Hello,

We build cartoning machines, and each one pushes its product with air cylinders. We want to replace them with an electric linear rod actuator that has its servo motor built in. We need 1,500 a year and aim to pay about EUR 1,200 each.

The actuator moves a slide on its own horizontal rails, so it sees no side load from us, but nothing in our machine stops the rod from turning. The stroke is 152.4 mm. Our motion sheet asks for 723 N as the root mean square over a cycle, 1,417 N peak, pushing and pulling, and 846.7 mm/s. The machine works two shifts. Play at the rod end must stay under 0.15 mm. With the power off, an operator must be able to push the slide back with one hand.

The servo drives are already chosen: 230 V, for a 680 W motor, 2.5 A rated and 4.9 A peak. Their two cables end in M23 plugs, 6-pin for power and 17-pin for signals.

We need the 60 mm frame size. The front bolts to our frame plate through four 6.35 mm holes on 79.4 x 25.4 mm, and the plate has an opening for whatever moves in front of it. Behind the plate there is a space 320 mm deep, 110 mm wide and 135 mm high, our cable plugs not counted. Our slide screws onto an M8 x 1 male thread. The mass should stay under 4 kg, since one fitter holds it in place while bolting.

There is carton dust, and the machines are hosed at the weekend, so we need IP65.

Your workshop would make it. We know it as a turning and milling shop without a thread grinder, whose standard boring bars reach four diameters deep.

Regards,
Head of machine design

# The design

## 612 W out of a 680 W motor

At rated thrust and full speed the rod delivers 723 N x 0.847 m/s = 612 W. The drive suits a 680 W motor, so the screw must reach 90% efficiency. Both directions count equally. The machine brings no side load, but the actuator has to hold its own screw torque.

## Stroke and motor in one length

With the motor behind the screw, the thrust bearings (30 mm) and the stator with its end turns (66.3 mm) would add to the length. The 286.7 mm behind the mounting face would become 383 mm, against 320 mm. With the motor beside the screw, two 56.9 mm bodies take 113.8 mm of the 110 mm width. Stacked, they leave 21 mm of height, and the connectors on their blocks stand 53 mm. So the motor goes round the screw, and its rotor is the nut.

A short nut in the rotor would need a long threaded rod, and a thread can't run through a rod seal at IP65. I put the long thread inside the rotor tube instead. A short roller set rides in it on the end of a smooth 12.7 mm rod.

## Lead and rollers

A 5,000 rpm motor reaches 846.7 mm/s with a lead of 10.16 mm. Half the lead would need 10,000 rpm; twice the lead would need twice the torque. The rated torque is 723 N x 10.16 mm / (2π x 0.9) = 1.30 N m, and the peak is 2.55 N m.

A sliding thread of this lead reaches about 60% and would need 1.95 N m. Balls would need a return path inside a 19 mm bore. Planetary rollers need none.

Eight rollers of 3.3 mm pitch diameter run between a 13.2 mm short screw and the tube's 19.8 mm. Screw and tube have four right-hand starts of 2.54 mm pitch; each roller has one left-hand start. The screw is four times the roller's diameter and has four times its starts, so the rollers don't creep along it. Teeth on the roller ends, 11 against 44 on two gears, hold that ratio. Each roller carries 177 N at peak. Tube, screw and rollers are hardened 100Cr6, the gears are case-hardened 16MnCr5, and bronze rings space the rollers.

## A rotor that is also a thread

The bought stator is 48 mm outside and 50.8 mm long. Sixteen magnets lie in eight pockets on the tube, with a 0.5 mm air gap. At 5,000 rpm a 4 g magnet at 14 mm radius pulls with 15 N on 9.5 x 25.2 mm of glue, or 0.06 MPa, so it needs no sleeve.

The tube's wall is 2.2 mm under the magnets and 1.1 mm at its thinnest, in the relief behind the lock nut's thread. There the nut's pull of about 5 kN gives 66 MPa.

The tube sets the bore of the thrust bearings: a matched 7205 pair, 25 x 52 x 15 mm each. They leave 1.6 mm of case at the flats. A 6001 at the rear floats endwise, because the steel rotor and the aluminium case grow differently.

Four stainless tie rods join flange, faceplate, case and rear housing. At 1.3 N m each they pull 5.4 kN, nearly four times the peak thrust. A 0.4 mm gap stays open between faceplate and case, so this force clamps the bearings' outer rings.

## Holding the rod against turning

A flatted or splined rod would need shaped seals. I keep the rod round and put a 9.4 mm guide rod outside, 38.1 mm from the axis and inside the flange's width. A two-piece clamp joins the two rods.

If the guide takes the whole motor torque, it sees 2.55 N m / 38.1 mm = 67 N. With the rod right out, the liner's middle is 169 mm behind the arm, which makes 11.3 N m and 222 MPa in the guide rod's 8 mm seat. Guide rod and clamp are therefore tempered 42CrMo4. The notch at the seat's shoulder and the load's reversals come on top, so fatigue has to be worked out. The clamp screws pull about 6 kN together, which I estimate holds 13 N m of this prying. Torque tightening can leave a quarter less, 9.8 N m, which misses.

## Water, grease and the ends of travel

The rod runs in a bronze bushing with a pressure seal and a wiper. O-rings close the housing joints, and split grommets close round the motor leads. A blackened flange would rust under the weekend hosing, so it is nickel-plated like the clamp. The guide runs dry in a PTFE-lined bush. A rear port feeds grease through the stub shaft into the tube.

Rubber rings touch 1.5 mm beyond each end of the stroke. The rear one meets a PTFE-faced washer, so it can't lock against the turning rotor. I estimate 110 to 150 °C in the tube at rated thrust, so the rings are HNBR. They and the grease end at 150 °C, so the heat path must be calculated before release.

## What the price and the shop decide

At 1,500 a year the case uses 313 m of profile. An extrusion die pays for that, and it saves milling ribs and tie-rod hollows along 208 mm. The rear housing is cut from a second profile that already has the connector pad. Faceplate, shafts, bushings and washers are turned; flange, blocks and clamp are milled.

Without a thread grinder, the tube, short screw and rollers are roughed here and their flanks ground outside. The tube is 199.2 mm long. Even from both ends, a 12 mm bar stands out about eight diameters, twice the standard reach. That misses the shop's reach. Whether it buys a special carbide bar or has the tube bored outside is still to be asked, as is who hobs the 0.3 module teeth.

## Leads and encoder

Nothing that moves carries a wire, so no wire flexes. The phase leads run back through a laminate guide, round a slack loop, and up to the front receptacle. A hollow-shaft encoder with 2,048 lines sits behind the rear shaft seal, and it shares the rear receptacle with the winding's thermistor. The inner leads plug into the receptacles from below.

## Assembly and service

The stator is bonded into the case. The finished rotor enters from the front between guide mandrels, which keep the magnets off the stator's teeth. The rear housing follows. The roller set is built upright in a nest, clamped on the rod, and screwed into the tube. Then come faceplate, flange, tie rods and guide. The cap is tightened with the rod right in, which centres the guide rod in its liner. Encoder, cover and connectors come last.

For service, the encoder comes out at the rear once the cover and the rear receptacle are off; its set screw is reached through the opening under that receptacle. Removing the guide, tie rods, flange and faceplate frees the rod and rollers.

## Check against the brief

- Stroke: met, 152.4 mm, with 1.5 mm spare at each end.
- Thrust, speed and motor rating: 723 N, 1,417 N, 846.7 mm/s and 680 W by calculation, which at 90% takes all of the motor's 1.3 N m and the drive's 4.9 A. Thrust isn't shown until seal and bearing drag and the rotor's acceleration are added; efficiency and heating are to be tested.
- Two shifts: life is to be tested, after a calculation for the machine's cycle, which we have to ask for.
- Play: about 0.08 mm in the ground threads and 0.006 mm from the guide; to be tested, since it rests on the outside grinding.
- Pushing back by hand: to be tested. The coarse lead and the absence of a brake serve it.
- Frame size: met, 56.9 mm square for the 60 mm size.
- Space: met, 286.7 mm deep, 95.3 mm wide and 121.2 mm high, against 320, 110 and 135 mm.
- Flange holes, M8 x 1 rod end and M23 connectors: met, with four 6.35 mm holes on 79.4 x 25.4 mm, a male thread, and 6 and 17 pins.
- Mass: about 3.3 kg, estimated, against 4 kg.
- IP65: to be tested.
- Workshop: missed in the tube's bore, which needs a reach of about eight diameters against four, so a special carbide bar or outside boring.
- Price: not costed against EUR 1,200. The two profiles, the bought stator and the outside grinding serve it.

The guide is the weak spot. At peak thrust and full stroke the guide rod alone bends 1.3 mm, which turns the rod end by 2 degrees and shifts it by 0.06 mm. Its lean then uses up the liner's 0.13 mm of play, and the clamp has nothing in reserve if its screws pull low. The guide rod must become thicker, and so must the arm, with larger screws. A crash at full speed is beyond the rubber rings, so the drive's travel limits must prevent it. Without a brake the actuator can't hold a hanging load. The arm closes to 7.1 mm from the flange. At up to 1,417 N that gap can crush a finger, so the machine that carries the actuator must guard it before the actuator runs. This guard is missed: the model has none. It must cover the arm's whole travel and still let the slide come back with the rod, so its shape has to be worked out from the slide and the plate's opening, whose sizes we don't have.

design.py (build123d, millimetres) builds the pieces and their assembly, and ends with product, the parts list, where each made piece names the folder of its shop programs. Its other words: bodies: what moves as one, the first standing still; joins: how the copies of a body hold; joints: a tree, each at 0 in the pose drawn; stops: copies that meet at the end of a range; couples: gears, screws, belts and cables; cables: drawn only; order: each copy with the way it comes from, and how far; show: about six seconds of the product at work; stands: false if it is held, hung or bolted down; mounted: what a wall, door or bench holds; planet: wheels on a carrier; carries: the load of its use; yearly: how many are made in a year; spec: the ratings, loads, sizes and flows of such a product; lead: screwed in along its way; drives: what moves each axis; tools: tool points with their payload; tolerances: datums, sizes and fits that matter, by piece. Part 1 of 3:

FILE: design.py
"""Electric rod actuator, 60 mm frame: a servo motor whose rotor is the nut of an inverted planetary roller screw."""
import math

from build123d import *


# Pieces on the main axis are built along Z, front toward +Z, top toward +Y. Profiles are (radius, z).

# Body
BODY = 56.9
BODY_CORNER = 5
AXIS_HEIGHT = BODY / 2
STROKE = 152.4
OVERTRAVEL = 1.5  # at each end of the stroke, before a bumper touches
TRAVEL = STROKE + 2 * OVERTRAVEL
EXTENSION = 111.5
CHAMFER = 0.5
EDGE_BREAK = 0.3
SPIGOT_LENGTH = 7
SPIGOT_PLAY = 0.06
CORD = 1.5  # O-rings, squeezed by a fifth
FRONT_RING, REAR_RING, BUSHING_RING, CREEP_RING = 49.5, 45.5, 19.5, 27.5  # O-ring bores
GLAND_WIDTH = 2
GLAND_DEPTH = 1.2
COARSE_PITCH = {2.5: 0.45, 3: 0.5, 6: 1}
CLEARANCE_HOLE = {2.5: 2.9, 3: 3.4}
FINE_PITCH = 1
RELIEF_WIDTH = 2
RELIEF_DEPTH = 0.7
TAP_RUN_OUT = 3  # pitches drilled beyond a blind thread

# Tie rods, 10-32 UNF
TIE_D = 4.8
TIE_PITCH = 25.4 / 32
TIE_CIRCLE = 64.7
TIE_SPAN = TIE_CIRCLE * math.cos(math.radians(45))
TIE_LENGTH = 285.5
TIE_THREAD = 13
TIE_HOLE = 5.1
TIE_STUD_END = 10  # seats on its run-out like a DIN 939 stud, short of the flange's mounting face
TIE_SLOT_WIDTH, TIE_SLOT_DEPTH = 0.8, 1.2
TIE_NUT_FLATS, TIE_NUT_HEIGHT = 7.9, 3.2
TIE_WASHER_D, TIE_WASHER_THICK = 9.5, 0.8

# Flange
FLANGE_LENGTH, FLANGE_THICK, FLANGE_CORNER = 95.3, 11.2, 1.5
MOUNT_HOLE = 6.35
MOUNT_SPAN = (79.4, 25.4)
PILOT_D, PILOT_HEIGHT, PILOT_TOLERANCE = 38.1, 3.1, 0.02

# Bearings: a matched 7205 pair with a self-locking nut of KM5 size, and a 6001
THRUST_BORE, THRUST_OD, THRUST_WIDTH = 25, 52, 15
THRUST_BALL, THRUST_BALLS = 7.9, 13
LOCK_NUT_OD, LOCK_NUT_FACE, LOCK_NUT_WIDTH, LOCK_NUT_HEIGHT = 38, 32, 7, 8.2
LOCK_NUT_PITCH, LOCK_RELIEF_D, LOCK_RELIEF_WIDTH = 1.5, 23, 3
REAR_BORE, REAR_OD, REAR_WIDTH, REAR_LAND = 12, 28, 8, 17.1
LIP_SEAL_BORE, LIP_SEAL_OD, LIP_SEAL_WIDTH = 10, 22, 7
BEARING_PRESS = 0.01

# Motor: two stacks, twelve segments, eight poles
STATOR_OD, STATOR_BORE, STATOR_TEETH = 48, 31.4, 12
STATOR_YOKE, STATOR_TOOTH, STATOR_SHOE, STATOR_SLIT = 2.2, 4, 0.7, 1.2
STACK, STACKS, POLES = 25.4, 2, 8
STATOR_LENGTH = STACK * STACKS
END_TURN_OD, END_TURN_FRONT, END_TURN_REAR = 44.5, 6.5, 9
MAGNET_OD, MAGNET_WIDTH, MAGNET_THICK, MAGNET_EDGE, MAGNET_GAP = 30.4, 9.5, 2.5, 0.8, 0.2
MAGNET_BOND = 0.1  # glue line, set by glass beads in the glue
BOND = 0.03

# Roller screw: 90 degree flanks; tube and screw right-handed, rollers left-handed
PITCH, STARTS, ROLLERS = 2.54, 4, 8
LEAD = PITCH * STARTS
MODULE = 0.3  # the finest hob
ROLLER_TEETH = 11
GEAR_TEETH = ROLLER_TEETH * STARTS
PRESSURE_ANGLE, SHIFT, BACKLASH = 20, 0.3, 0.03
ROLLER_R = MODULE * ROLLER_TEETH / 2
SCREW_R = MODULE * GEAR_TEETH / 2
ORBIT_R = SCREW_R + ROLLER_R
NUT_R = ORBIT_R + ROLLER_R
# Threads are (inner radius, outer radius, land at the outer radius). Their flanks are sent out for grinding, and then leave 0.08 of backlash
ROLLER_THREAD = (1.2, 2, 0.36)
SCREW_THREAD = (6.1, 6.95, 0.6)
TUBE_THREAD = (19.05 / 2, 10.4, 0.57)  # wide grooves, since the tube's helix crosses the rollers'
FLANK_ANGLE = 45
ROLLER_CROWN = 3  # radius of the rollers' flanks, which bear at their pitch circle, clear of every crest
SCREW_THREAD_LENGTH, NECK_LENGTH, GEAR_WIDTH = 20, 1.5, 5
SCREW_HALF = SCREW_THREAD_LENGTH / 2 + NECK_LENGTH
ROLLER_HALF = SCREW_HALF + GEAR_WIDTH
ROLLER_NECK_D, SCREW_NECK_D = 2.3, 12
JOURNAL_D, JOURNAL_LENGTH, JOURNAL_HOLE, JOURNAL_LEAD_IN = 1.4, 2.9, 1.55, 1.9
GEAR_TIP_R = SCREW_R + MODULE * (1 - SHIFT)
CARRIER_OD, CARRIER_BORE, CARRIER_WIDTH, CARRIER_FLOAT = 18.85, 12, 3, 0.15
HUB_D = CARRIER_BORE - 0.08
GEAR_LENGTH = GEAR_WIDTH + CARRIER_WIDTH + 2 * CARRIER_FLOAT
STACK_HALF = SCREW_HALF + GEAR_LENGTH
WASHER_OD, WASHER_BORE, WASHER_THICK, WASHER_FLATS = 18.5, 8.1, 1.5, 11
# A bumper is 16.5 across as fitted and 18 under the peak thrust. It takes 1.4 J, an overrun at 280 mm/s; above that the drive's travel limits must act
BUMPER_BORE, BUMPER_OD, BUMPER_THICK, BUMPER_SQUEEZE = 12, 16, 6, 2
WASHER_HUB = BUMPER_THICK - BUMPER_SQUEEZE
SLIP_BORE, SLIP_OD, SLIP_THICK = 10, 20, 1.5  # a PTFE-faced washer, so that the rear bumper can't lock against the turning rotor
BUMPER_SEAT = STACK_HALF + WASHER_THICK
SET_HALF = BUMPER_SEAT + BUMPER_THICK
KEY, KEY_LENGTH, KEY_SUNK = 2, 16, 1.2
KEYWAY_LENGTH, KEYWAY_WIDTH, KEYWAY_TOP = 2 * KEY_LENGTH + 0.2, 2.02, 5  # two keys, end to end

# Stations along the axis, from the faceplate's front face
FACE_THICK, CASE_LENGTH, HOUSING_LENGTH, COVER_THICK = 11.2, 208.4, 50.5, 3
CASE_GAP = 0.4  # stays open, so that the tie rods clamp the thrust bearings' outer rings
FACE_FLOOR = -5
CASE_REAR_X = -FACE_THICK - CASE_GAP - CASE_LENGTH
HOUSING_REAR_X = CASE_REAR_X - HOUSING_LENGTH
THRUST_FRONT_X = -FACE_THICK - SPIGOT_LENGTH
THRUST_REAR_X = THRUST_FRONT_X - 2 * THRUST_WIDTH
STATOR_REAR_X = -107.8
LEAD_GUIDE_X = -160
TUBE_FRONT_X = -7
HOME_X = FACE_FLOOR - SET_HALF - TRAVEL
TUBE_REAR_X = HOME_X - BUMPER_SQUEEZE - ROLLER_HALF
SLIP_X = HOME_X - SET_HALF - SLIP_THICK
SET_X = HOME_X + EXTENSION
ROD_PROJECTION = 25.4
POWER_X = -185.5
LABEL_X, LABEL_SIZE, LABEL_CORNER, LABEL_THICK = -136.5, (57, 34), 1.5, 0.3

# Case: a quarter of the extrusion, from the side band over three ribs and the tie rod's hollow to the top
CASE_HALF, CASE_BORE, RIB_ROUND = 27.6, 46.6, 0.45
CASE_QUARTER = [(CASE_HALF, 8.6), (26.3, 9), (26.3, 10.2), (27.4, 10.6), (27.4, 12.4), (24.9, 12.8), (24.9, 14.4), (27, 14.8), (27, 16.4),
                (22.6, 16.8), (22.6, 18.2), (24.6, 18.4), (24.6, 19.8), (21.4, 19.8), (19.7, 21.5), (19.7, 26.2), (18.3, CASE_HALF)]
LEAD_HOLE, LEAD_HOLE_OFFSET, LEAD_GROMMET_LENGTH = 11, 3.8, 3.5
EARTH_SCREW, EARTH_SCREW_LENGTH, EARTH_OFFSET, EARTH_WASHER_THICK = 3, 5, -6, 0.4
EARTH_TAG_THICK, EARTH_TAG_REACH, EARTH_TAG_ANGLE, EARTH_BARREL = 0.8, 6.5, 60, 3.2

# Faceplate and rod bushing
NOSE_HEIGHT, NOSE_ROOT_D, NOSE_TIP_D = 11.2, 35, 28
FACE_POCKET_D, FACE_POCKET_Z, FACE_WELL_D = 45, -9.6, 34
BUSHING_SEAT, BUSHING_THREAD, BUSHING_HEAD, BUSHING_WAIST = 20, 22, 24, 22
FACE_GLAND_Z, FACE_RELIEF_Z = -3, 1.5
SPIGOT_GLAND = 2.5  # from the shoulder
BUSHING_BORE, BUSHING_MOUTH, BUSHING_FLARE, BUSHING_LENGTH = 12.82, 15, 1.5, 21
BUSHING_HEAD_Z = NOSE_HEIGHT - FACE_FLOOR
BUSHING_THREAD_Z, BUSHING_WAIST_Z, BUSHING_WAIST_WIDTH = 8.2, 17.2, 1.3
BUSHING_SLOTS, BUSHING_SLOT_WIDTH, BUSHING_SLOT_DEPTH = 6, 3.175, 1.6
SEAL_GROOVE_D, ROD_SEAL_Z, ROD_SEAL_GROOVE, WIPER_Z, WIPER_GROOVE = 17.5, 2, 4, 15.2, 3
GREASE_GROOVE_Z, GREASE_GROOVE = 9.8, 1.5  # feeds the land between seal and wiper
ROD_SEAL_FLARE = 0.2  # its lips are squeezed by a sixth
OIL_PLUG, OIL_PLUG_LENGTH, OIL_PORT_DEPTH, OIL_WAY = 6, 6, 9, 2.5
OIL_WAY_DEPTH, HOUSING_PORT_Z = 16.5, -10.5
FACE_PORT_DROP = 8

# Rear housing and cover
PAD_TOP, PAD_LENGTH, PAD_FILLET, PAD_BLEND = 40, 39, 2.286, 4
PAD_HOLE, PAD_HOLE_FLOOR = 22, 15.5
HOUSING_RECESS_D, CAVITY_D = 42.5, 48
REAR_BEARING_Z, CREEP_GLAND_Z, REAR_SEAT_Z, LIP_SEAL_Z, CAVITY_FLOOR = -9, -6, -12, -19.5, -21
SHAFT_HOLE, SENSOR_HOLE, SENSOR_HOLE_R, WIRE_SEAL_LENGTH = 14, 4.5, 18.3, 6
COVER_NOTCH = 7.5
COVER_SPIGOT, COVER_GLAND_Z, COVER_RECESS_D = 5.5, 1.8, 40
COVER_SCREW_SPAN = (23, 50)
SMALL_SCREW, SMALL_SCREW_LENGTH, SMALL_SCREW_DEPTH = 2.5, 8, 6

# Connector blocks and M23 receptacles
BLOCK, BLOCK_THICK, BLOCK_CORNER, BLOCK_HOLE = 38.1, 12.7, 1, 20
BLOCK_SCREW, BLOCK_SCREW_LENGTH, BLOCK_SCREW_SPAN, BLOCK_SCREW_DEPTH = 3, 12, 30.4, 5.3
BLOCK_COUNTERBORE, BLOCK_COUNTERBORE_DEPTH = 6, 5.2
BLOCK_RING, BLOCK_GLAND_WIDTH = 25, 2.381
FEEDBACK_X = CASE_REAR_X - BLOCK / 2
PLUG_FLANGE, PLUG_FLANGE_THICK, PLUG_SCREW_SPAN, PLUG_SCALLOP = 25.7, 3, 19.8, 2.6
PLUG_TOWER, PLUG_TOWER_D, PLUG_NECK_HEIGHT, PLUG_TOWER_HEIGHT, PLUG_COLLAR_HEIGHT = 25, 27.5, 9, 23, 29
PLUG_THREAD, PLUG_HEIGHT, PLUG_MOUTH, PLUG_MOUTH_DEPTH, PLUG_PIN_LENGTH = 23, 40, 19.5, 13, 9
PLUG_RING, PLUG_CORD = 21, 1
POWER_PIN_D, POWER_PIN_R, FEEDBACK_PIN_D, FEEDBACK_PIN_R = 2, 5, 1, 6.5
POWER_PINS, FEEDBACK_PINS = [(POWER_PIN_R, 6)], [(FEEDBACK_PIN_R, 11), (FEEDBACK_PIN_R / 2, 5), (0, 1)]

# Latching plugs of the inner leads: (thickness, width, length), and their sockets' places under the receptacles
PHASE_PLUG, EARTH_PLUG, SIGNAL_PLUG, SENSOR_PLUG = (4.4, 9.8, 14), (4, 4, 14), (4, 10, 9), (2, 3, 9)
PHASE_SOCKET, EARTH_SOCKET, SIGNAL_SOCKET, SENSOR_SOCKET = (LEAD_HOLE_OFFSET, 0), (-5, 0), (-3, -3), (3, 6)
PLUG_GRIP, SOCKET_PLAY = 3, 0.1
LATCH_WIDTH, LATCH_THICK, LATCH_GAP, LATCH_BARB, LATCH_ROOT, LATCH_Z = 1.6, 0.5, 0.5, 0.4, 1.2, 1
PHASE_PITCH = 3
PHASE_PLACES = [(0, k * PHASE_PITCH) for k in (-1, 0, 1)]

# Rotor tube and stub shaft
TUBE_OD, TUBE_COLLAR_D, TUBE_COLLAR_WIDTH, TUBE_REAR_THREAD = 26, 31, 3, 6
TUBE_LENGTH = TUBE_FRONT_X - TUBE_REAR_X
TUBE_MOUTH_D, TUBE_MOUTH_DEPTH = 21, 4
POCKET_WIDTH, POCKET_CORNER, POCKET_RIB_D = MAGNET_WIDTH + 0.1, 1.6, 28
POCKET_FLOOR = MAGNET_OD / 2 - MAGNET_THICK - MAGNET_BOND
POCKET_Z = STATOR_REAR_X + STATOR_LENGTH / 2 - TUBE_REAR_X
POCKET_ANGLES = [360 * k / POLES for k in range(POLES)]
TUBE_SHOULDER_Z = THRUST_REAR_X - TUBE_REAR_X
TUBE_FRONT_THREAD_Z = THRUST_FRONT_X - TUBE_REAR_X
CUP_OD, CUP_DEPTH, CUP_THREAD_TOP, CUP_PLAY, CUP_CHAMFER = 30, 12, 7.5, 0.04, 2
WELL_D, WELL_DEPTH, WELL_FLOOR = SLIP_OD + 0.2, TUBE_REAR_X - SLIP_X, 3  # the rear bumper works in this smooth well, clear of the thread
CUP_FLOOR = WELL_DEPTH + WELL_FLOOR
STUB_NECK_D, STUB_END_D, STUB_END_LENGTH, STUB_WAY = 16, 8, 12, 4
SPANNER_HOLE, SPANNER_HOLE_DEPTH = 3, 3
STUB_SHOULDER_Z = CASE_REAR_X + REAR_BEARING_Z + REAR_WIDTH - TUBE_REAR_X
ENCODER_X = CASE_REAR_X + CAVITY_FLOOR
ENCODER_GAP = 1
STUB_END_Z = ENCODER_X - ENCODER_GAP - TUBE_REAR_X
STUB_TIP_Z = STUB_END_Z - STUB_END_LENGTH

# Encoder, from the floor of its cavity
ENCODER_D, ENCODER_FRONT, ENCODER_REAR, ENCODER_WALL = 36, -6.6, -26.5, 1.5
ENCODER_COLLAR_D, ENCODER_COLLAR_WIDTH, ENCODER_SLEEVE_D, ENCODER_DISC_D, ENCODER_DISC_Z, ENCODER_BOARD_Z = 15, 5, 11, 29, -17, -21.6
ENCODER_SCREW_SPAN, ENCODER_SCREW_LENGTH, ENCODER_MOUNT_THICK, ENCODER_MOUNT_WIDTH = 42, 5, 0.4, 7
ENCODER_FOOT_WIDTH, ENCODER_TRIM = 18, 15  # the hub sits at any angle on the round shaft, and the slots trim so many degrees each way
ENCODER_SET_SCREW_Z = -ENCODER_GAP - ENCODER_COLLAR_WIDTH / 2
SET_SCREW, HUB_SCREW_LENGTH = 3, 4

# Motor leads; angles are from the top
LEAD_GUIDE_BORE, LEAD_GUIDE_WIDTH, LEAD_GUIDE_SLOT, LEAD_GUIDE_PLAY, LEAD_R = 32, 5, 2.381, 0.1, 19.5
SKIRT_OD, SKIRT_LENGTH = 35, 50
PHASE_ANGLES, RETURN_ANGLES, SENSOR_ANGLE = (-40, -53, -66), (-9, 0, 9), 36
LOOP_X, EARTH_COIL_R, FEEDBACK_COIL_R = -196, 8.6, 7.5  # slack, so that each receptacle lifts far enough to be unplugged
WIRE_D, ENCODER_CABLE_D = 1.4, 2.4
LEAD_GROMMET_SQUEEZE, WIRE_SEAL_SQUEEZE, GROMMET_LIP = 0.5, 0.35, 0.2

# Output rod, from the middle of the roller set; its end is M8 x 1
ROD_D, ROD_STEP_D, ROD_FLATS, ROD_FLAT_LENGTH, ROD_END, ROD_END_LENGTH = 12.7, 11.2, 9.5, 5.1, 8, 20.7
TAIL_BORE, TAIL_PLAY = 8, 0.03
END_WASHER_HEIGHT = WASHER_THICK + WASHER_HUB
TAIL_Z = -STACK_HALF - END_WASHER_HEIGHT - RELIEF_DEPTH  # threaded M8 x 1 for the end washer
TAIL_RELIEF_Z = CHAMFER - STACK_HALF
ROD_SHOULDER_Z = ROD_PROJECTION - HOME_X
ROD_TIP_Z = ROD_SHOULDER_Z + ROD_END_LENGTH

# Anti-rotation guide
GUIDE_D, GUIDE_LENGTH, GUIDE_OFFSET = 9.4, 193, 38.1
GUIDE_SEAT, GUIDE_SEAT_LENGTH, GUIDE_SEAT_PRESS, GUIDE_SCREW_LENGTH = 8, 6.8, 0.04, 3
GUIDE_HEAD_D, GUIDE_HEAD_LENGTH = 15.2, 7.9
GUIDE_SHANK_D, GUIDE_SHANK_LENGTH, GUIDE_SHANK_PRESS = 14, 11, 0.045
# A 3/8 x 1/2 inch wrapped PTFE bush; its play lets the guide rod lean under the rated thrust
LINER_BORE, LINER_OD, LINER_LENGTH, LINER_PRESS, LINER_LIP_BORE = 9.53, 11.91, 12.7, 0.04, 10.5
ARM_THICK, ARM_HEIGHT, ARM_LONG, ARM_SHORT, ARM_CORNER = 7.1, 15.2, 46, 13.7, 1.5
# The clamp's gap stays open: its screws squeeze the rod's round step with 6 kN over the arm's whole thickness.
CLAMP_GAP = 0.8
CLAMP_FLATS, CLAMP_RECESS = ROD_FLATS + 0.5, 2.2  # behind the rod's flats the seat is fully round
CLAMP_STEP_CORNER = 2.7  # left by the cutter
CLAMP_SCREW, CLAMP_SCREW_SPAN, CLAMP_SCREW_LENGTH, CLAMP_COUNTERBORE, CLAMP_COUNTERBORE_DEPTH = 3, 18.4, 12, 6, 2.7
ARM_X = ROD_PROJECTION + EXTENSION - ARM_THICK


def half_section(*points):
    """A closed (radius, z) outline, ready to revolve about Z."""
    with BuildSketch(Plane.XZ) as section:
        with BuildLine():
            Polyline(*points, close=True)
        make_face()
    return section.sketch


def band(inner_d, outer_d, z, width):
    """The section of a plain ring or groove that starts at z."""
    return half_section((inner_d / 2, z), (outer_d / 2, z), (outer_d / 2, z + width), (inner_d / 2, z + width))


def tapped_hole(d, depth):
    """A blind tapped hole that goes down from z = 0."""
    pitch = COARSE_PITCH[d]
    core, drilled = (d - pitch) / 2, depth + TAP_RUN_OUT * pitch
    with BuildPart() as hole:
        revolve(half_section((0, 0), (d / 2, 0), (d / 2, -depth), (core, -depth), (core, -drilled), (0, -drilled - core * math.tan(math.radians(20)))), Axis.Z)
    return hole.part


def crowned_flank(depth):
    """How far a roller's flank has run along the axis at this depth under its crest."""
    crest = ROLLER_THREAD[1] - ROLLER_R + ROLLER_CROWN * math.sin(math.radians(FLANK_ANGLE))
    return math.sqrt(ROLLER_CROWN ** 2 - (crest - depth) ** 2) - math.sqrt(ROLLER_CROWN ** 2 - crest ** 2)


def straight_flank(depth):
    return depth * math.tan(math.radians(FLANK_ANGLE))


def threaded_bar(thread, starts, z0, z1, left=False, flank=straight_flank):
    """A threaded bar that reaches past z0 and z1, with the middle of a crest on +X at z = 0: one twisted lead, repeated."""
    inner, outer, land = thread
    lead, depth = starts * PITCH, outer - inner
    steps = [depth * i / 12 for i in range(13)]

    def point(r, z):
        return Vector(r, 0).rotate(Axis.Z, 360 * z / lead)

    with BuildSketch() as section:
        with BuildLine():
            for z in (k * PITCH for k in range(starts)):
                fall, rise = z + land / 2, z + PITCH - land / 2
                ThreePointArc(point(outer, z - land / 2), point(outer, z), point(outer, fall))
                Spline(*[point(outer - s, fall + flank(s)) for s in steps])
                ThreePointArc(point(inner, fall + flank(depth)), point(inner, z + PITCH / 2), point(inner, rise - flank(depth)))
                Spline(*[point(outer - s, rise - flank(s)) for s in steps])
        make_face()
    turn = Solid.extrude_linear_with_rotation(section.face(), (0, 0, 0), (0, 0, lead), -360 if left else 360)
    ends = turn.faces().filter_by(GeomType.PLANE).sort_by(Axis.Z)
    places = [Pos(0, 0, k * lead) for k in range(math.floor((z0 - 1) / lead), math.ceil((z1 + 1) / lead))]
    flanks = [face.moved(place) for place in places for face in turn.faces() if face not in ends]
    return Solid(Shell([ends[0].moved(places[0]), *flanks, ends[-1].moved(places[-1])]))


def tooth_gaps(teeth, shift):
    """The gaps of an involute gear that has a tooth on +X."""
    pitch_r, angle = MODULE * teeth / 2, math.radians(PRESSURE_ANGLE)
    base, root, top = pitch_r * math.cos(angle), pitch_r + MODULE * (shift - 1.25), pitch_r + MODULE * (shift + 1.05)
    start = max(base, root)

    def flank(r, side):
        roll = math.acos(min(1, base / r))
        half = (MODULE * (math.pi / 2 - 2 * shift * math.tan(angle)) + BACKLASH) / (2 * pitch_r) + math.tan(roll) - roll - math.tan(angle) + angle
        return r * math.cos(half), side * r * math.sin(half)

    with BuildSketch() as gap:
        with BuildLine():
            for side in (1, -1):
                ThreePointArc(flank(start, side), flank((start + top) / 2, side), flank(top, side))
                if base > root:
                    Line(flank(root, side), flank(base, side))
            Line(flank(root, 1), flank(root, -1))
            Polyline(flank(top, 1), (top + MODULE, 0), flank(top, -1))
        make_face()
    with BuildSketch() as gaps:
        with PolarLocations(0, teeth, 180 / teeth):
            add(gap.sketch)
    return gaps.sketch


def keyed_bore():
    """The bore of the pieces on the rod's tail, with a DIN 6885 keyway on +X."""
    with BuildSketch() as bore:
        Circle(TAIL_BORE / 2)
        Rectangle(KEYWAY_TOP, KEYWAY_WIDTH, align=(Align.MIN, Align.CENTER))
    return bore.sketch


def top_plane(height, z):
    """A plane that faces the top, with its x toward the front."""
    return Plane((0, height, z), x_dir=(0, 0, 1), z_dir=(0, 1, 0))


# The actuator runs on grease, with both ports plugged. The port under the rear housing feeds the roller screw through the stub shaft;
# the one on the faceplate's far side lets out what has passed through the tube
FACE_PORT = Plane((BODY / 2, -FACE_PORT_DROP, -FACE_THICK / 2), x_dir=(0, 0, 1), z_dir=(1, 0, 0))
HOUSING_PORT = Plane((0, -BODY / 2, HOUSING_PORT_Z), x_dir=(0, 0, 1), z_dir=(0, -1, 0))


def case_section():
    with BuildSketch() as section:
        side = [(x, -y) for x, y in reversed(CASE_QUARTER)] + CASE_QUARTER
        Polygon(*side, *[(-x, -y) for x, y in side], align=None)
        fillet(section.vertices(), RIB_ROUND)
        Circle(CASE_BORE / 2, mode=Mode.SUBTRACT)
    return section.sketch


CASE_FRONT_BORE = [(THRUST_OD / 2 + CHAMFER, CASE_LENGTH), (THRUST_OD / 2, CASE_LENGTH - 2 * CHAMFER), (THRUST_OD / 2, THRUST_REAR_X - CASE_REAR_X),
                   (STATOR_OD / 2 + BOND + EDGE_BREAK, THRUST_REAR_X - CASE_REAR_X), (STATOR_OD / 2 + BOND, THRUST_REAR_X - CASE_REAR_X - EDGE_BREAK),
                   (STATOR_OD / 2 + BOND, STATOR_REAR_X - CASE_REAR_X)]
CASE_REAR_BORE = [(CAVITY_D / 2 + CHAMFER, 0), (CAVITY_D / 2, 2 * CHAMFER), (CAVITY_D / 2, LEAD_GUIDE_X - CASE_REAR_X)]


def to_axis(profile):
    """The section between a profile and the axis."""
    return half_section((0, profile[0][1]), *profile, (0, profile[-1][1]))


def make_case():
    top = top_plane(CASE_HALF, POWER_X - CASE_REAR_X)
    with BuildPart() as case:
        extrude(case_section(), CASE_LENGTH)
        revolve(to_axis(CASE_FRONT_BORE), Axis.Z, mode=Mode.SUBTRACT)
        revolve(to_axis(CASE_REAR_BORE), Axis.Z, mode=Mode.SUBTRACT)
        with BuildSketch(top):
            with Locations((LEAD_HOLE_OFFSET, 0)):
                Circle(LEAD_HOLE / 2)
            with Locations((EARTH_OFFSET, 0)):
                Circle(EARTH_SCREW / 2)
        extrude(amount=-CASE_HALF, mode=Mode.SUBTRACT)
        with Locations(top), GridLocations(BLOCK_SCREW_SPAN, BLOCK_SCREW_SPAN, 2, 2):
            add(tapped_hole(BLOCK_SCREW, BLOCK_SCREW_DEPTH), mode=Mode.SUBTRACT)
    return case.part


FACE_SPIGOT_R, PILOT_R = (THRUST_OD - SPIGOT_PLAY) / 2, (PILOT_D - SPIGOT_PLAY) / 2
FACE_NOSE = [(NOSE_TIP_D / 2 - 1, NOSE_HEIGHT), (NOSE_TIP_D / 2, NOSE_HEIGHT - 1), (NOSE_ROOT_D / 2, PILOT_HEIGHT), (PILOT_R - CHAMFER, PILOT_HEIGHT),
             (PILOT_R, PILOT_HEIGHT - CHAMFER), (PILOT_R, 0)]
FACE_SPIGOT = [(FACE_SPIGOT_R - CHAMFER, THRUST_FRONT_X), (FACE_SPIGOT_R, THRUST_FRONT_X + CHAMFER), (FACE_SPIGOT_R, -FACE_THICK)]
FACE_POCKET = [(FACE_POCKET_D / 2, THRUST_FRONT_X), (FACE_POCKET_D / 2, FACE_POCKET_Z), (FACE_WELL_D / 2, FACE_POCKET_Z), (FACE_WELL_D / 2, FACE_FLOOR),
               (BUSHING_SEAT / 2, FACE_FLOOR), (BUSHING_SEAT / 2, NOSE_HEIGHT)]
FACE_SPIGOT_GLAND_Z = -FACE_THICK - SPIGOT_GLAND - GLAND_WIDTH


def make_faceplate():
    with BuildPart() as plate:
        with BuildSketch():
            RectangleRounded(BODY, BODY, BODY_CORNER)
            with GridLocations(TIE_SPAN, TIE_SPAN, 2, 2):
                Circle(TIE_HOLE / 2, mode=Mode.SUBTRACT)
        extrude(amount=-FACE_THICK)
        revolve(to_axis(FACE_NOSE), Axis.Z)
        revolve(to_axis(FACE_SPIGOT), Axis.Z)
        revolve(to_axis(FACE_POCKET), Axis.Z, mode=Mode.SUBTRACT)
        # the bushing's thread and its relief, then the two O-ring grooves
        revolve(band(0, BUSHING_THREAD, FACE_RELIEF_Z, NOSE_HEIGHT), Axis.Z, mode=Mode.SUBTRACT)
        revolve(band(0, BUSHING_SEAT + 2 * GLAND_DEPTH, FACE_RELIEF_Z, RELIEF_WIDTH), Axis.Z, mode=Mode.SUBTRACT)
        revolve(band(0, BUSHING_SEAT + 2 * GLAND_DEPTH, FACE_GLAND_Z, GLAND_WIDTH), Axis.Z, mode=Mode.SUBTRACT)
        revolve(band(THRUST_OD - 2 * GLAND_DEPTH, THRUST_OD, FACE_SPIGOT_GLAND_Z, GLAND_WIDTH), Axis.Z, mode=Mode.SUBTRACT)
        with Locations(FACE_PORT):
            add(tapped_hole(OIL_PLUG, OIL_PORT_DEPTH), mode=Mode.SUBTRACT)
            Hole(OIL_WAY / 2, OIL_WAY_DEPTH)
    return plate.part


def flange_outline():
    with BuildSketch() as outline:
        RectangleRounded(FLANGE_LENGTH, BODY, FLANGE_CORNER)
    return outline.sketch


def make_flange():
    with BuildPart() as flange:
        extrude(flange_outline(), FLANGE_THICK)
        chamfer(flange.edges().filter_by(Plane.XY), EDGE_BREAK)
        with Locations(Rot(180, 0, 0)):
            CounterSinkHole(PILOT_D / 2, PILOT_D / 2 + CHAMFER, counter_sink_angle=90)
            with Locations((-GUIDE_OFFSET, 0)):
                CounterSinkHole(GUIDE_SHANK_D / 2, GUIDE_SHANK_D / 2 + CHAMFER, counter_sink_angle=90)
        with GridLocations(*MOUNT_SPAN, 2, 2):
            Hole(MOUNT_HOLE / 2)
        with GridLocations(TIE_SPAN, TIE_SPAN, 2, 2):
            Hole(TIE_D / 2)
    return flange.part


def housing_section():
    with BuildSketch() as section:
        RectangleRounded(BODY, BODY, BODY_CORNER)
        Rectangle(BLOCK, PAD_TOP, align=(Align.CENTER, Align.MIN))
        fillet(section.vertices().group_by(Axis.Y)[-2].sort_by(Axis.X)[1:3], PAD_BLEND)
    return section.sketch


REAR_SPIGOT_R = (CAVITY_D - SPIGOT_PLAY) / 2
HOUSING_SPIGOT = [(REAR_SPIGOT_R - CHAMFER, SPIGOT_LENGTH), (REAR_SPIGOT_R, SPIGOT_LENGTH - CHAMFER), (REAR_SPIGOT_R, 0)]
HOUSING_SEATS = [(HOUSING_RECESS_D / 2, SPIGOT_LENGTH), (HOUSING_RECESS_D / 2, 0), (REAR_OD / 2 + CHAMFER, 0), (REAR_OD / 2, -CHAMFER), (REAR_OD / 2, REAR_SEAT_Z),
                 (LIP_SEAL_OD / 2 + EDGE_BREAK, REAR_SEAT_Z), (LIP_SEAL_OD / 2, REAR_SEAT_Z - CHAMFER), (LIP_SEAL_OD / 2, LIP_SEAL_Z)]
HOUSING_CAVITY = [(CAVITY_D / 2 + CHAMFER, -HOUSING_LENGTH), (CAVITY_D / 2, 2 * CHAMFER - HOUSING_LENGTH), (CAVITY_D / 2, CAVITY_FLOOR)]


def make_rear_housing():
    pad = top_plane(PAD_TOP, -BLOCK / 2)
    small_hole = tapped_hole(SMALL_SCREW, SMALL_SCREW_DEPTH)
    with BuildPart() as housing:
        extrude(housing_section(), -HOUSING_LENGTH)
        # the pad ends short of the rear face
        with BuildSketch(Plane.YZ) as step:
            with Locations((BODY / 2, -PAD_LENGTH)):
                Rectangle(BODY, BODY, align=(Align.MIN, Align.MAX))
            fillet(step.vertices().group_by(Axis.X)[0].sort_by(Axis.Y)[-1], PAD_FILLET)
        extrude(amount=BODY, both=True, mode=Mode.SUBTRACT)
        revolve(to_axis(HOUSING_SPIGOT), Axis.Z)
        revolve(to_axis(HOUSING_SEATS), Axis.Z, mode=Mode.SUBTRACT)
        revolve(to_axis(HOUSING_CAVITY), Axis.Z, mode=Mode.SUBTRACT)
        revolve(band(CAVITY_D - 2 * GLAND_DEPTH, CAVITY_D, SPIGOT_GLAND, GLAND_WIDTH), Axis.Z, mode=Mode.SUBTRACT)
        revolve(band(0, REAR_OD + 2 * GLAND_DEPTH, CREEP_GLAND_Z, GLAND_WIDTH), Axis.Z, mode=Mode.SUBTRACT)
        Hole(SHAFT_HOLE / 2)
        with GridLocations(TIE_SPAN, TIE_SPAN, 2, 2):
            Hole(TIE_HOLE / 2)
        # ways for the encoder's cable and the thermistor's leads
        with Locations(pad):
            Hole(PAD_HOLE / 2, PAD_TOP - PAD_HOLE_FLOOR)
            with GridLocations(BLOCK_SCREW_SPAN, BLOCK_SCREW_SPAN, 2, 2):
                add(tapped_hole(BLOCK_SCREW, BLOCK_SCREW_DEPTH), mode=Mode.SUBTRACT)
        with Locations((0, SENSOR_HOLE_R)):
            Hole(SENSOR_HOLE / 2, BLOCK / 2)
        # oil port, between bearing and lip seal
        with Locations(HOUSING_PORT):
            add(tapped_hole(OIL_PLUG, OIL_PORT_DEPTH), mode=Mode.SUBTRACT)
            Hole(OIL_WAY / 2, OIL_WAY_DEPTH)
        with Locations(Location((0, 0, -HOUSING_LENGTH), (180, 0, 0))), GridLocations(*COVER_SCREW_SPAN, 2, 2):
            add(small_hole, mode=Mode.SUBTRACT)
        with Locations(Location((0, 0, CAVITY_FLOOR), (180, 0, 0))), GridLocations(ENCODER_SCREW_SPAN, 0, 2, 1):
            add(small_hole, mode=Mode.SUBTRACT)
    return housing.part


def cover_outline():
    with BuildSketch() as outline:
        Rectangle(BODY, BODY)
        with GridLocations(TIE_SPAN + 2 * COVER_NOTCH, TIE_SPAN + 2 * COVER_NOTCH, 2, 2):
            RectangleRounded(4 * COVER_NOTCH, 4 * COVER_NOTCH, COVER_NOTCH, mode=Mode.SUBTRACT)
    return outline.sketch


COVER_SPIGOT_PROFILE = [(REAR_SPIGOT_R - CHAMFER, COVER_SPIGOT), (REAR_SPIGOT_R, COVER_SPIGOT - CHAMFER), (REAR_SPIGOT_R, 0)]
COVER_RECESS = [(COVER_RECESS_D / 2, COVER_SPIGOT), (COVER_RECESS_D / 2, 0)]


def make_rear_cover():
    with BuildPart() as cover:
        extrude(cover_outline(), -COVER_THICK)
        revolve(to_axis(COVER_SPIGOT_PROFILE), Axis.Z)
        revolve(to_axis(COVER_RECESS), Axis.Z, mode=Mode.SUBTRACT)
        revolve(band(CAVITY_D - 2 * GLAND_DEPTH, CAVITY_D, COVER_GLAND_Z, GLAND_WIDTH), Axis.Z, mode=Mode.SUBTRACT)
        with GridLocations(*COVER_SCREW_SPAN, 2, 2):
            Hole(CLEARANCE_HOLE[SMALL_SCREW] / 2)
    return cover.part


def block_outline():
    with BuildSketch() as outline:
        RectangleRounded(BLOCK, BLOCK, BLOCK_CORNER)
    return outline.sketch


def make_connector_block():
    with BuildPart() as block:
        extrude(block_outline(), BLOCK_THICK)
        chamfer(block.edges().filter_by(Plane.XY), EDGE_BREAK)
        Hole(BLOCK_HOLE / 2)
        revolve(band(BLOCK_RING, BLOCK_RING + 2 * BLOCK_GLAND_WIDTH, 0, GLAND_DEPTH), Axis.Z, mode=Mode.SUBTRACT)
        with Locations((0, 0, BLOCK_THICK)):
            with GridLocations(BLOCK_SCREW_SPAN, BLOCK_SCREW_SPAN, 2, 2):
                CounterBoreHole(CLEARANCE_HOLE[BLOCK_SCREW] / 2, BLOCK_COUNTERBORE / 2, BLOCK_COUNTERBORE_DEPTH)
            with GridLocations(PLUG_SCREW_SPAN, PLUG_SCREW_SPAN, 2, 2):
                add(tapped_hole(SMALL_SCREW, SMALL_SCREW_DEPTH), mode=Mode.SUBTRACT)
    return block.part


def make_tie_rod():
    with BuildPart() as rod:
        with BuildSketch():
            Circle(TIE_D / 2)
        extrude(amount=TIE_LENGTH)
        chamfer(rod.edges().filter_by(GeomType.CIRCLE), CHAMFER)
        # the driver's slot, in the rear end
        Box(2 * TIE_D, TIE_SLOT_WIDTH, 2 * TIE_SLOT_DEPTH, mode=Mode.SUBTRACT)
    return rod.part


BUSHING_BODY_R, BUSHING_RELIEF_Z = (BUSHING_SEAT - SPIGOT_PLAY) / 2, BUSHING_HEAD_Z - RELIEF_WIDTH
BUSHING_OUTSIDE = [(BUSHING_BODY_R - CHAMFER, 0), (BUSHING_BODY_R, 2 * CHAMFER), (BUSHING_BODY_R, BUSHING_THREAD_Z), (BUSHING_THREAD / 2 - RELIEF_DEPTH, BUSHING_THREAD_Z),
                   (BUSHING_THREAD / 2, BUSHING_THREAD_Z + RELIEF_DEPTH), (BUSHING_THREAD / 2, BUSHING_HEAD_Z), (BUSHING_HEAD / 2, BUSHING_HEAD_Z),
                   (BUSHING_HEAD / 2, BUSHING_LENGTH - CHAMFER), (BUSHING_HEAD / 2 - CHAMFER, BUSHING_LENGTH)]
BUSHING_INSIDE = [(BUSHING_BORE / 2 + EDGE_BREAK, 0), (BUSHING_BORE / 2, EDGE_BREAK), (BUSHING_BORE / 2, BUSHING_LENGTH)]
BUSHING_MOUTH_PROFILE = [(BUSHING_MOUTH / 2 + BUSHING_FLARE, BUSHING_LENGTH), (BUSHING_MOUTH / 2, BUSHING_LENGTH - BUSHING_FLARE), (BUSHING_MOUTH / 2, WIPER_Z + 1)]


def make_rod_bushing():
    with BuildPart() as bushing:
        revolve(to_axis(BUSHING_OUTSIDE), Axis.Z)
        revolve(to_axis(BUSHING_INSIDE), Axis.Z, mode=Mode.SUBTRACT)
        revolve(to_axis(BUSHING_MOUTH_PROFILE), Axis.Z, mode=Mode.SUBTRACT)
        revolve(band(BUSHING_THREAD - 2 * RELIEF_DEPTH, BUSHING_HEAD, BUSHING_RELIEF_Z, RELIEF_WIDTH), Axis.Z, mode=Mode.SUBTRACT)
        revolve(band(BUSHING_WAIST, BUSHING_HEAD, BUSHING_WAIST_Z, BUSHING_WAIST_WIDTH), Axis.Z, mode=Mode.SUBTRACT)
        revolve(band(0, SEAL_GROOVE_D, ROD_SEAL_Z, ROD_SEAL_GROOVE), Axis.Z, mode=Mode.SUBTRACT)
        revolve(band(0, SEAL_GROOVE_D, GREASE_GROOVE_Z, GREASE_GROOVE), Axis.Z, mode=Mode.SUBTRACT)
        revolve(band(0, SEAL_GROOVE_D, WIPER_Z, WIPER_GROOVE), Axis.Z, mode=Mode.SUBTRACT)
        # spanner slots
        with BuildSketch(Plane.XY.offset(BUSHING_LENGTH)):
            with PolarLocations(BUSHING_HEAD / 2, BUSHING_SLOTS):
                Rectangle(BUSHING_HEAD / 2, BUSHING_SLOT_WIDTH)
        extrude(amount=-BUSHING_SLOT_DEPTH, mode=Mode.SUBTRACT)
    return bushing.part


TUBE_SEAT_R, TUBE_PILOT_Z = (THRUST_BORE + BEARING_PRESS) / 2, TUBE_REAR_THREAD + RELIEF_WIDTH
RIB_REAR_Z, RIB_FRONT_Z = [POCKET_Z + end * (STATOR_LENGTH / 2 - POCKET_CORNER - CHAMFER) for end in (-1, 1)]
COLLAR_FOOT_Z = TUBE_SHOULDER_Z - 2 * TUBE_COLLAR_WIDTH
TUBE_REAR = [(THRUST_BORE / 2 - RELIEF_DEPTH, 0), (THRUST_BORE / 2, RELIEF_DEPTH), (THRUST_BORE / 2, TUBE_PILOT_Z), (TUBE_OD / 2, TUBE_PILOT_Z + CHAMFER),
             (TUBE_OD / 2, RIB_REAR_Z), (POCKET_RIB_D / 2, RIB_REAR_Z + 2 * CHAMFER), (POCKET_RIB_D / 2, COLLAR_FOOT_Z), (TUBE_COLLAR_D / 2, TUBE_SHOULDER_Z - TUBE_COLLAR_WIDTH)]
TUBE_FRONT = [(LOCK_RELIEF_D / 2, TUBE_LENGTH), (THRUST_BORE / 2, TUBE_LENGTH - 2 * CHAMFER), (THRUST_BORE / 2, TUBE_FRONT_THREAD_Z - 1),
              (TUBE_SEAT_R, TUBE_FRONT_THREAD_Z - LOCK_RELIEF_WIDTH), (TUBE_SEAT_R, TUBE_SHOULDER_Z + CHAMFER), (TUBE_SEAT_R + CHAMFER, TUBE_SHOULDER_Z),
              (TUBE_COLLAR_D / 2, TUBE_SHOULDER_Z)]
TUBE_MOUTH = [(TUBE_MOUTH_D / 2 + EDGE_BREAK, TUBE_LENGTH), (TUBE_MOUTH_D / 2, TUBE_LENGTH - EDGE_BREAK), (TUBE_MOUTH_D / 2, TUBE_LENGTH - TUBE_MOUTH_DEPTH),
              (NUT_R - CHAMFER, TUBE_LENGTH - TUBE_MOUTH_DEPTH - 2 * CHAMFER)]  # clears the squeezed front bumper, and leads the rollers in


def make_rotor_tube():
    with BuildPart() as tube:
        revolve(to_axis(TUBE_REAR + TUBE_FRONT[::-1]), Axis.Z)
        revolve(band(THRUST_BORE - 2 * RELIEF_DEPTH, TUBE_OD, TUBE_REAR_THREAD, RELIEF_WIDTH), Axis.Z, mode=Mode.SUBTRACT)
        revolve(band(LOCK_RELIEF_D, TUBE_OD, TUBE_FRONT_THREAD_Z, -LOCK_RELIEF_WIDTH), Axis.Z, mode=Mode.SUBTRACT)
        revolve(to_axis(TUBE_MOUTH), Axis.Z, mode=Mode.SUBTRACT)
        # a pocket for each pole: its ribs space the magnets, and its ends set their station
        revolve(band(TUBE_OD, TUBE_COLLAR_D, RIB_FRONT_Z, COLLAR_FOOT_Z - RIB_FRONT_Z), Axis.Z, mode=Mode.SUBTRACT)
        with BuildSketch(*[Plane(Rot(0, 0, a) * top_plane(POCKET_FLOOR, POCKET_Z).location) for a in POCKET_ANGLES]):
            RectangleRounded(STATOR_LENGTH, POCKET_WIDTH, POCKET_CORNER)
        extrude(amount=MAGNET_THICK, mode=Mode.SUBTRACT)
        add(threaded_bar(TUBE_THREAD, STARTS, 0, TUBE_LENGTH), mode=Mode.SUBTRACT)
    return tube.part


STUB_SEAT_R, STUB_TRACK_Z = (REAR_BORE + BEARING_PRESS) / 2, STUB_SHOULDER_Z - REAR_WIDTH - 1
STUB_OUTSIDE = [(STUB_END_D / 2 - CHAMFER, STUB_TIP_Z), ((STUB_END_D - TAIL_PLAY) / 2, STUB_TIP_Z + CHAMFER), ((STUB_END_D - TAIL_PLAY) / 2, STUB_END_Z),
                (LIP_SEAL_BORE / 2 - CHAMFER, STUB_END_Z), (LIP_SEAL_BORE / 2, STUB_END_Z + 3 * CHAMFER), (LIP_SEAL_BORE / 2, STUB_TRACK_Z),
                (STUB_SEAT_R - EDGE_BREAK, STUB_TRACK_Z), (STUB_SEAT_R, STUB_TRACK_Z + 1), (STUB_SEAT_R, STUB_SHOULDER_Z), (STUB_NECK_D / 2, STUB_SHOULDER_Z),
                (STUB_NECK_D / 2, -CUP_FLOOR), (CUP_OD / 2 - CUP_CHAMFER, -CUP_FLOOR), (CUP_OD / 2, CUP_CHAMFER - CUP_FLOOR)]
CUP_OUTSIDE = [(CUP_OD / 2 - CHAMFER, CUP_DEPTH), (CUP_OD / 2, CUP_DEPTH - CHAMFER)]
CUP_PILOT = [(TUBE_OD / 2 + CHAMFER, CUP_DEPTH), ((TUBE_OD + CUP_PLAY) / 2, CUP_DEPTH - CHAMFER), ((TUBE_OD + CUP_PLAY) / 2, CUP_THREAD_TOP)]
CUP_WELL = [(WELL_D / 2 + EDGE_BREAK, 0), (WELL_D / 2, -EDGE_BREAK), (WELL_D / 2, -WELL_DEPTH)]
CROSS_WAY_Z = STUB_TRACK_Z - 1.5
STUB_WAY_END_Z = CROSS_WAY_Z - OIL_WAY / 2 - EDGE_BREAK


def make_stub_shaft():
    with BuildPart() as stub:
        revolve(to_axis(STUB_OUTSIDE + CUP_OUTSIDE[::-1]), Axis.Z)
        revolve(to_axis(CUP_PILOT), Axis.Z, mode=Mode.SUBTRACT)
        revolve(band(0, THRUST_BORE, 0, CUP_DEPTH), Axis.Z, mode=Mode.SUBTRACT)
        revolve(band(0, THRUST_BORE + CHAMFER, 0, RELIEF_WIDTH), Axis.Z, mode=Mode.SUBTRACT)
        revolve(to_axis(CUP_WELL), Axis.Z, mode=Mode.SUBTRACT)
        # the way from the rear port into the tube, through which the room behind the rollers also breathes
        revolve(band(0, STUB_WAY, 0, STUB_WAY_END_Z), Axis.Z, mode=Mode.SUBTRACT)
        with Locations(top_plane(0, CROSS_WAY_Z)):
            Hole(OIL_WAY / 2)
        # two holes for a pin spanner
        with PolarLocations(0, 2), Locations(top_plane(CUP_OD / 2, -CUP_FLOOR / 2)):
            Hole(SPANNER_HOLE / 2, SPANNER_HOLE_DEPTH)
    return stub.part


TAIL_R, ROD_STEP_Z = (TAIL_BORE - TAIL_PLAY) / 2, ROD_SHOULDER_Z - ARM_THICK
TAIL_END = [(TAIL_BORE / 2 - RELIEF_DEPTH, TAIL_Z), (TAIL_BORE / 2, TAIL_Z + RELIEF_DEPTH), (TAIL_BORE / 2, TAIL_RELIEF_Z)]
ROD_TAIL = [(TAIL_R, TAIL_RELIEF_Z + RELIEF_WIDTH), (TAIL_R, BUMPER_SEAT), (ROD_D / 2 - EDGE_BREAK, BUMPER_SEAT), (ROD_D / 2, BUMPER_SEAT + EDGE_BREAK)]
ROD_NOSE = [(ROD_END / 2 - RELIEF_DEPTH, ROD_TIP_Z), (ROD_END / 2, ROD_TIP_Z - RELIEF_DEPTH), (ROD_END / 2, ROD_SHOULDER_Z), (ROD_STEP_D / 2 - EDGE_BREAK, ROD_SHOULDER_Z),
            (ROD_STEP_D / 2, ROD_SHOULDER_Z - EDGE_BREAK), (ROD_STEP_D / 2, ROD_STEP_Z), (ROD_D / 2 - EDGE_BREAK, ROD_STEP_Z), (ROD_D / 2, ROD_STEP_Z - 1)]

def make_output_rod():
    with BuildPart() as rod:
        revolve(to_axis(TAIL_END + ROD_TAIL + ROD_NOSE[::-1]), Axis.Z)
        revolve(band(ROD_END - 2 * RELIEF_DEPTH, ROD_D, ROD_SHOULDER_Z, RELIEF_WIDTH), Axis.Z, mode=Mode.SUBTRACT)
        revolve(band(TAIL_BORE - 2 * RELIEF_DEPTH, ROD_D, TAIL_RELIEF_Z, RELIEF_WIDTH), Axis.Z, mode=Mode.SUBTRACT)
        with BuildSketch(Plane.XY.offset(ROD_SHOULDER_Z)):
            with GridLocations(0, ROD_FLATS + ROD_D, 1, 2):
                Rectangle(ROD_D, ROD_D)
        extrude(amount=-ROD_FLAT_LENGTH, mode=Mode.SUBTRACT)
        with BuildSketch(top_plane(TAIL_BORE / 2 - KEY_SUNK, 0)):
            SlotOverall(KEYWAY_LENGTH, KEY)
        extrude(amount=KEY, mode=Mode.SUBTRACT)
    return rod.part


def make_short_screw():
    with BuildPart() as screw:
        add(threaded_bar(SCREW_THREAD, STARTS, -SCREW_HALF, SCREW_HALF))
        Box(TUBE_OD, TUBE_OD, SCREW_THREAD_LENGTH, mode=Mode.INTERSECT)
        Cylinder(SCREW_NECK_D / 2, 2 * SCREW_HALF)
        extrude(keyed_bore(), SCREW_HALF, both=True, mode=Mode.SUBTRACT)
        for end in (1, -1):
            revolve(to_axis([(TAIL_BORE / 2 + EDGE_BREAK, end * SCREW_HALF), (TAIL_BORE / 2, end * (SCREW_HALF - EDGE_BREAK))]), Axis.Z, mode=Mode.SUBTRACT)
    return screw.part


JOURNAL = [(JOURNAL_D / 2 - 0.2, ROLLER_HALF + JOURNAL_LENGTH), (JOURNAL_D / 2, ROLLER_HALF + JOURNAL_LENGTH - EDGE_BREAK), (JOURNAL_D / 2, ROLLER_HALF)]


def make_roller():
    with BuildPart() as roller:
        add(threaded_bar(ROLLER_THREAD, 1, -ROLLER_HALF, ROLLER_HALF, left=True, flank=crowned_flank))
        Box(TUBE_OD, TUBE_OD, 2 * ROLLER_HALF, mode=Mode.INTERSECT)
        for end in (1, -1):
            revolve(to_axis([(r, end * z) for r, z in JOURNAL]), Axis.Z)
            revolve(band(ROLLER_NECK_D, TUBE_OD, end * SCREW_HALF, -end * NECK_LENGTH), Axis.Z, mode=Mode.SUBTRACT)
        # the teeth are cut through the thread, so that the geared ends also run in the tube
        with BuildSketch(Plane.XY.offset(SCREW_HALF), Plane.XY.offset(-ROLLER_HALF)):
            add(tooth_gaps(ROLLER_TEETH, SHIFT))
        extrude(amount=GEAR_WIDTH, mode=Mode.SUBTRACT)
    return roller.part


GEAR_OUTSIDE = [(HUB_D / 2 - EDGE_BREAK, GEAR_LENGTH), (HUB_D / 2, GEAR_LENGTH - EDGE_BREAK), (HUB_D / 2, GEAR_WIDTH), (GEAR_TIP_R, GEAR_WIDTH), (GEAR_TIP_R, 0)]


def through_bore(d, length, lead_in=EDGE_BREAK):
    """A bore from z = length down to 0, with a lead-in at the top."""
    return [(d / 2 + lead_in, length), (d / 2, length - lead_in), (d / 2, 0)]


def make_timing_gear():
    with BuildPart() as gear:
        revolve(to_axis(GEAR_OUTSIDE), Axis.Z)
        revolve(to_axis(through_bore(TAIL_BORE, GEAR_LENGTH)), Axis.Z, mode=Mode.SUBTRACT)
        extrude(keyed_bore(), GEAR_LENGTH, mode=Mode.SUBTRACT)
        extrude(tooth_gaps(GEAR_TEETH, -SHIFT), GEAR_WIDTH, dir=(0, 0, 1), mode=Mode.SUBTRACT)
    return gear.part


def make_carrier_ring():
    with BuildPart() as ring:
        with BuildSketch():
            Circle(CARRIER_OD / 2)
        extrude(amount=CARRIER_WIDTH)
        with Locations((0, 0, CARRIER_WIDTH)), PolarLocations(ORBIT_R, ROLLERS):
            CounterSinkHole(JOURNAL_HOLE / 2, JOURNAL_LEAD_IN / 2, counter_sink_angle=90)
        revolve(to_axis(through_bore(CARRIER_BORE, CARRIER_WIDTH)), Axis.Z, mode=Mode.SUBTRACT)
    return ring.part


def make_stop_washer():
    with BuildPart() as washer:
        revolve(band(0, WASHER_OD, 0, WASHER_THICK), Axis.Z)
        revolve(to_axis(through_bore(WASHER_BORE, WASHER_THICK)), Axis.Z, mode=Mode.SUBTRACT)
    return washer.part


END_WASHER = [(ROD_D / 2 - CHAMFER, END_WASHER_HEIGHT), (ROD_D / 2, END_WASHER_HEIGHT - CHAMFER), (ROD_D / 2, WASHER_THICK), (WASHER_OD / 2, WASHER_THICK), (WASHER_OD / 2, 0)]


def make_end_washer():
    """Tapped M8 x 1, it is the nut that clamps the roller set. Its hub has spanner flats and carries the rear bumper."""
    with BuildPart() as washer:
        revolve(to_axis(END_WASHER), Axis.Z)
        Hole(TAIL_BORE / 2)
        with BuildSketch(Plane.XY.offset(WASHER_THICK)):
            with GridLocations(0, WASHER_FLATS + ROD_D, 1, 2):
                Rectangle(ROD_D, ROD_D)
        extrude(amount=WASHER_HUB, mode=Mode.SUBTRACT)
    return washer.part


LEAD_GUIDE_R = (CAVITY_D - LEAD_GUIDE_PLAY) / 2
LEAD_GUIDE = [(LEAD_GUIDE_R - EDGE_BREAK, LEAD_GUIDE_WIDTH), (LEAD_GUIDE_R, LEAD_GUIDE_WIDTH - EDGE_BREAK), (LEAD_GUIDE_R, 0)]
SKIRT = [(SKIRT_OD / 2 - CHAMFER, -SKIRT_LENGTH), (SKIRT_OD / 2, CHAMFER - SKIRT_LENGTH), (SKIRT_OD / 2, 0)]
SKIRT_BORE = [(LEAD_GUIDE_BORE / 2 + CHAMFER, LEAD_GUIDE_WIDTH), (LEAD_GUIDE_BORE / 2, LEAD_GUIDE_WIDTH - CHAMFER), (LEAD_GUIDE_BORE / 2, -SKIRT_LENGTH)]
LEAD_ANGLES = (*PHASE_ANGLES, SENSOR_ANGLE)


def make_lead_guide():
    """The motor's leads are laid into its open slots and bonded against a pull, and its skirt keeps their slack off the rotor."""
    with BuildPart() as guide:
        revolve(to_axis(LEAD_GUIDE + SKIRT[::-1]), Axis.Z)
        revolve(to_axis(SKIRT_BORE), Axis.Z, mode=Mode.SUBTRACT)
        with BuildSketch():
            with Locations(*[Rot(0, 0, -a) for a in LEAD_ANGLES]):
                SlotCenterPoint((0, CAVITY_D / 2), (0, LEAD_R), LEAD_GUIDE_SLOT)
        extrude(amount=LEAD_GUIDE_WIDTH, dir=(0, 0, 1), mode=Mode.SUBTRACT)
    return guide.part


GUIDE_SEAT_R = (GUIDE_SEAT + GUIDE_SEAT_PRESS) / 2
GUIDE_FRONT = [(GUIDE_SEAT_R - EDGE_BREAK, GUIDE_SEAT_LENGTH), (GUIDE_SEAT_R, GUIDE_SEAT_LENGTH - 2 * EDGE_BREAK), (GUIDE_SEAT_R, 0), (GUIDE_D / 2, 0)]
GUIDE_REAR = [(GUIDE_D / 2 - CHAMFER, GUIDE_SEAT_LENGTH - GUIDE_LENGTH), (GUIDE_D / 2, GUIDE_SEAT_LENGTH - GUIDE_LENGTH + CHAMFER)]


def make_guide_rod():
    with BuildPart() as rod:
        revolve(to_axis(GUIDE_REAR + GUIDE_FRONT[::-1]), Axis.Z)
    return rod.part


GUIDE_SHANK_R = (GUIDE_SHANK_D + GUIDE_SHANK_PRESS) / 2
GUIDE_BUSHING = [(GUIDE_SHANK_R - EDGE_BREAK, GUIDE_SHANK_LENGTH), (GUIDE_SHANK_R, GUIDE_SHANK_LENGTH - 2 * EDGE_BREAK), (GUIDE_SHANK_R, 0), (GUIDE_HEAD_D / 2, 0),
                 (GUIDE_HEAD_D / 2, CHAMFER - GUIDE_HEAD_LENGTH), (GUIDE_HEAD_D / 2 - CHAMFER, -GUIDE_HEAD_LENGTH)]
LINER_SEAT = [(LINER_OD / 2 + EDGE_BREAK, GUIDE_SHANK_LENGTH), (LINER_OD / 2, GUIDE_SHANK_LENGTH - EDGE_BREAK), (LINER_OD / 2, GUIDE_SHANK_LENGTH - LINER_LENGTH)]


def make_guide_bushing():
    with BuildPart() as bushing:
        revolve(to_axis(GUIDE_BUSHING), Axis.Z)
        revolve(to_axis(LINER_SEAT), Axis.Z, mode=Mode.SUBTRACT)
        Hole(LINER_LIP_BORE / 2)
    return bushing.part


def clamp_land(side, z):
    """The land in the clamp's round seat that faces the rod's upper (1) or lower (-1) flat."""
    with BuildSketch(Plane.XY.offset(z)) as land:
        with Locations((0, side * (CLAMP_FLATS + 1) / 2)):
            Rectangle(ROD_FLATS, 1)
    return land.sketch


def arm_outline():
    with BuildSketch() as outline:
        with Locations((ARM_SHORT, 0)):
            Rectangle(ARM_SHORT + ARM_LONG, ARM_HEIGHT, align=(Align.MAX, Align.CENTER))
        fillet(outline.vertices().group_by(Axis.X)[0], ARM_CORNER)
        # the step for the cap, and the seat for the rod
        with Locations((-ARM_SHORT - EDGE_BREAK, -CLAMP_GAP / 2)):
            RectangleRounded(ARM_LONG, ARM_HEIGHT, CLAMP_STEP_CORNER, align=(Align.MIN, Align.MIN), mode=Mode.SUBTRACT)
        Circle(ROD_STEP_D / 2, mode=Mode.SUBTRACT)
    return outline.sketch


def cap_outline():
    with BuildSketch() as outline:
        with Locations((0, CLAMP_GAP / 2)):
            Rectangle(2 * ARM_SHORT, (ARM_HEIGHT - CLAMP_GAP) / 2, align=(Align.CENTER, Align.MIN))
        fillet(outline.vertices().group_by(Axis.X)[0].sort_by(Axis.Y)[0], CLAMP_STEP_CORNER)
        Circle(ROD_STEP_D / 2, mode=Mode.SUBTRACT)
    return outline.sketch


CLAMP_LEAD_IN = [(ROD_STEP_D / 2 + EDGE_BREAK, 0), (ROD_STEP_D / 2 - EDGE_BREAK, 2 * EDGE_BREAK)]  # clears the radius at the rod's shoulder


def make_clamp_arm():
    with BuildPart() as arm:
        extrude(arm_outline(), ARM_THICK)
        extrude(clamp_land(-1, CLAMP_RECESS), ARM_THICK - CLAMP_RECESS)
        revolve(to_axis(CLAMP_LEAD_IN), Axis.Z, mode=Mode.SUBTRACT)
        with Locations(Location((-GUIDE_OFFSET, 0, 0), (180, 0, 0))):
            CounterSinkHole(GUIDE_SEAT / 2, GUIDE_SEAT / 2 + EDGE_BREAK, counter_sink_angle=90)
        with Locations(top_plane(0, ARM_THICK / 2)), GridLocations(0, CLAMP_SCREW_SPAN, 1, 2):
            Hole(CLAMP_SCREW / 2)
        with Locations(Location((-ARM_LONG, 0, ARM_THICK / 2), (0, -90, 0))):
            Hole(SET_SCREW / 2, ARM_LONG - GUIDE_OFFSET)
    return arm.part
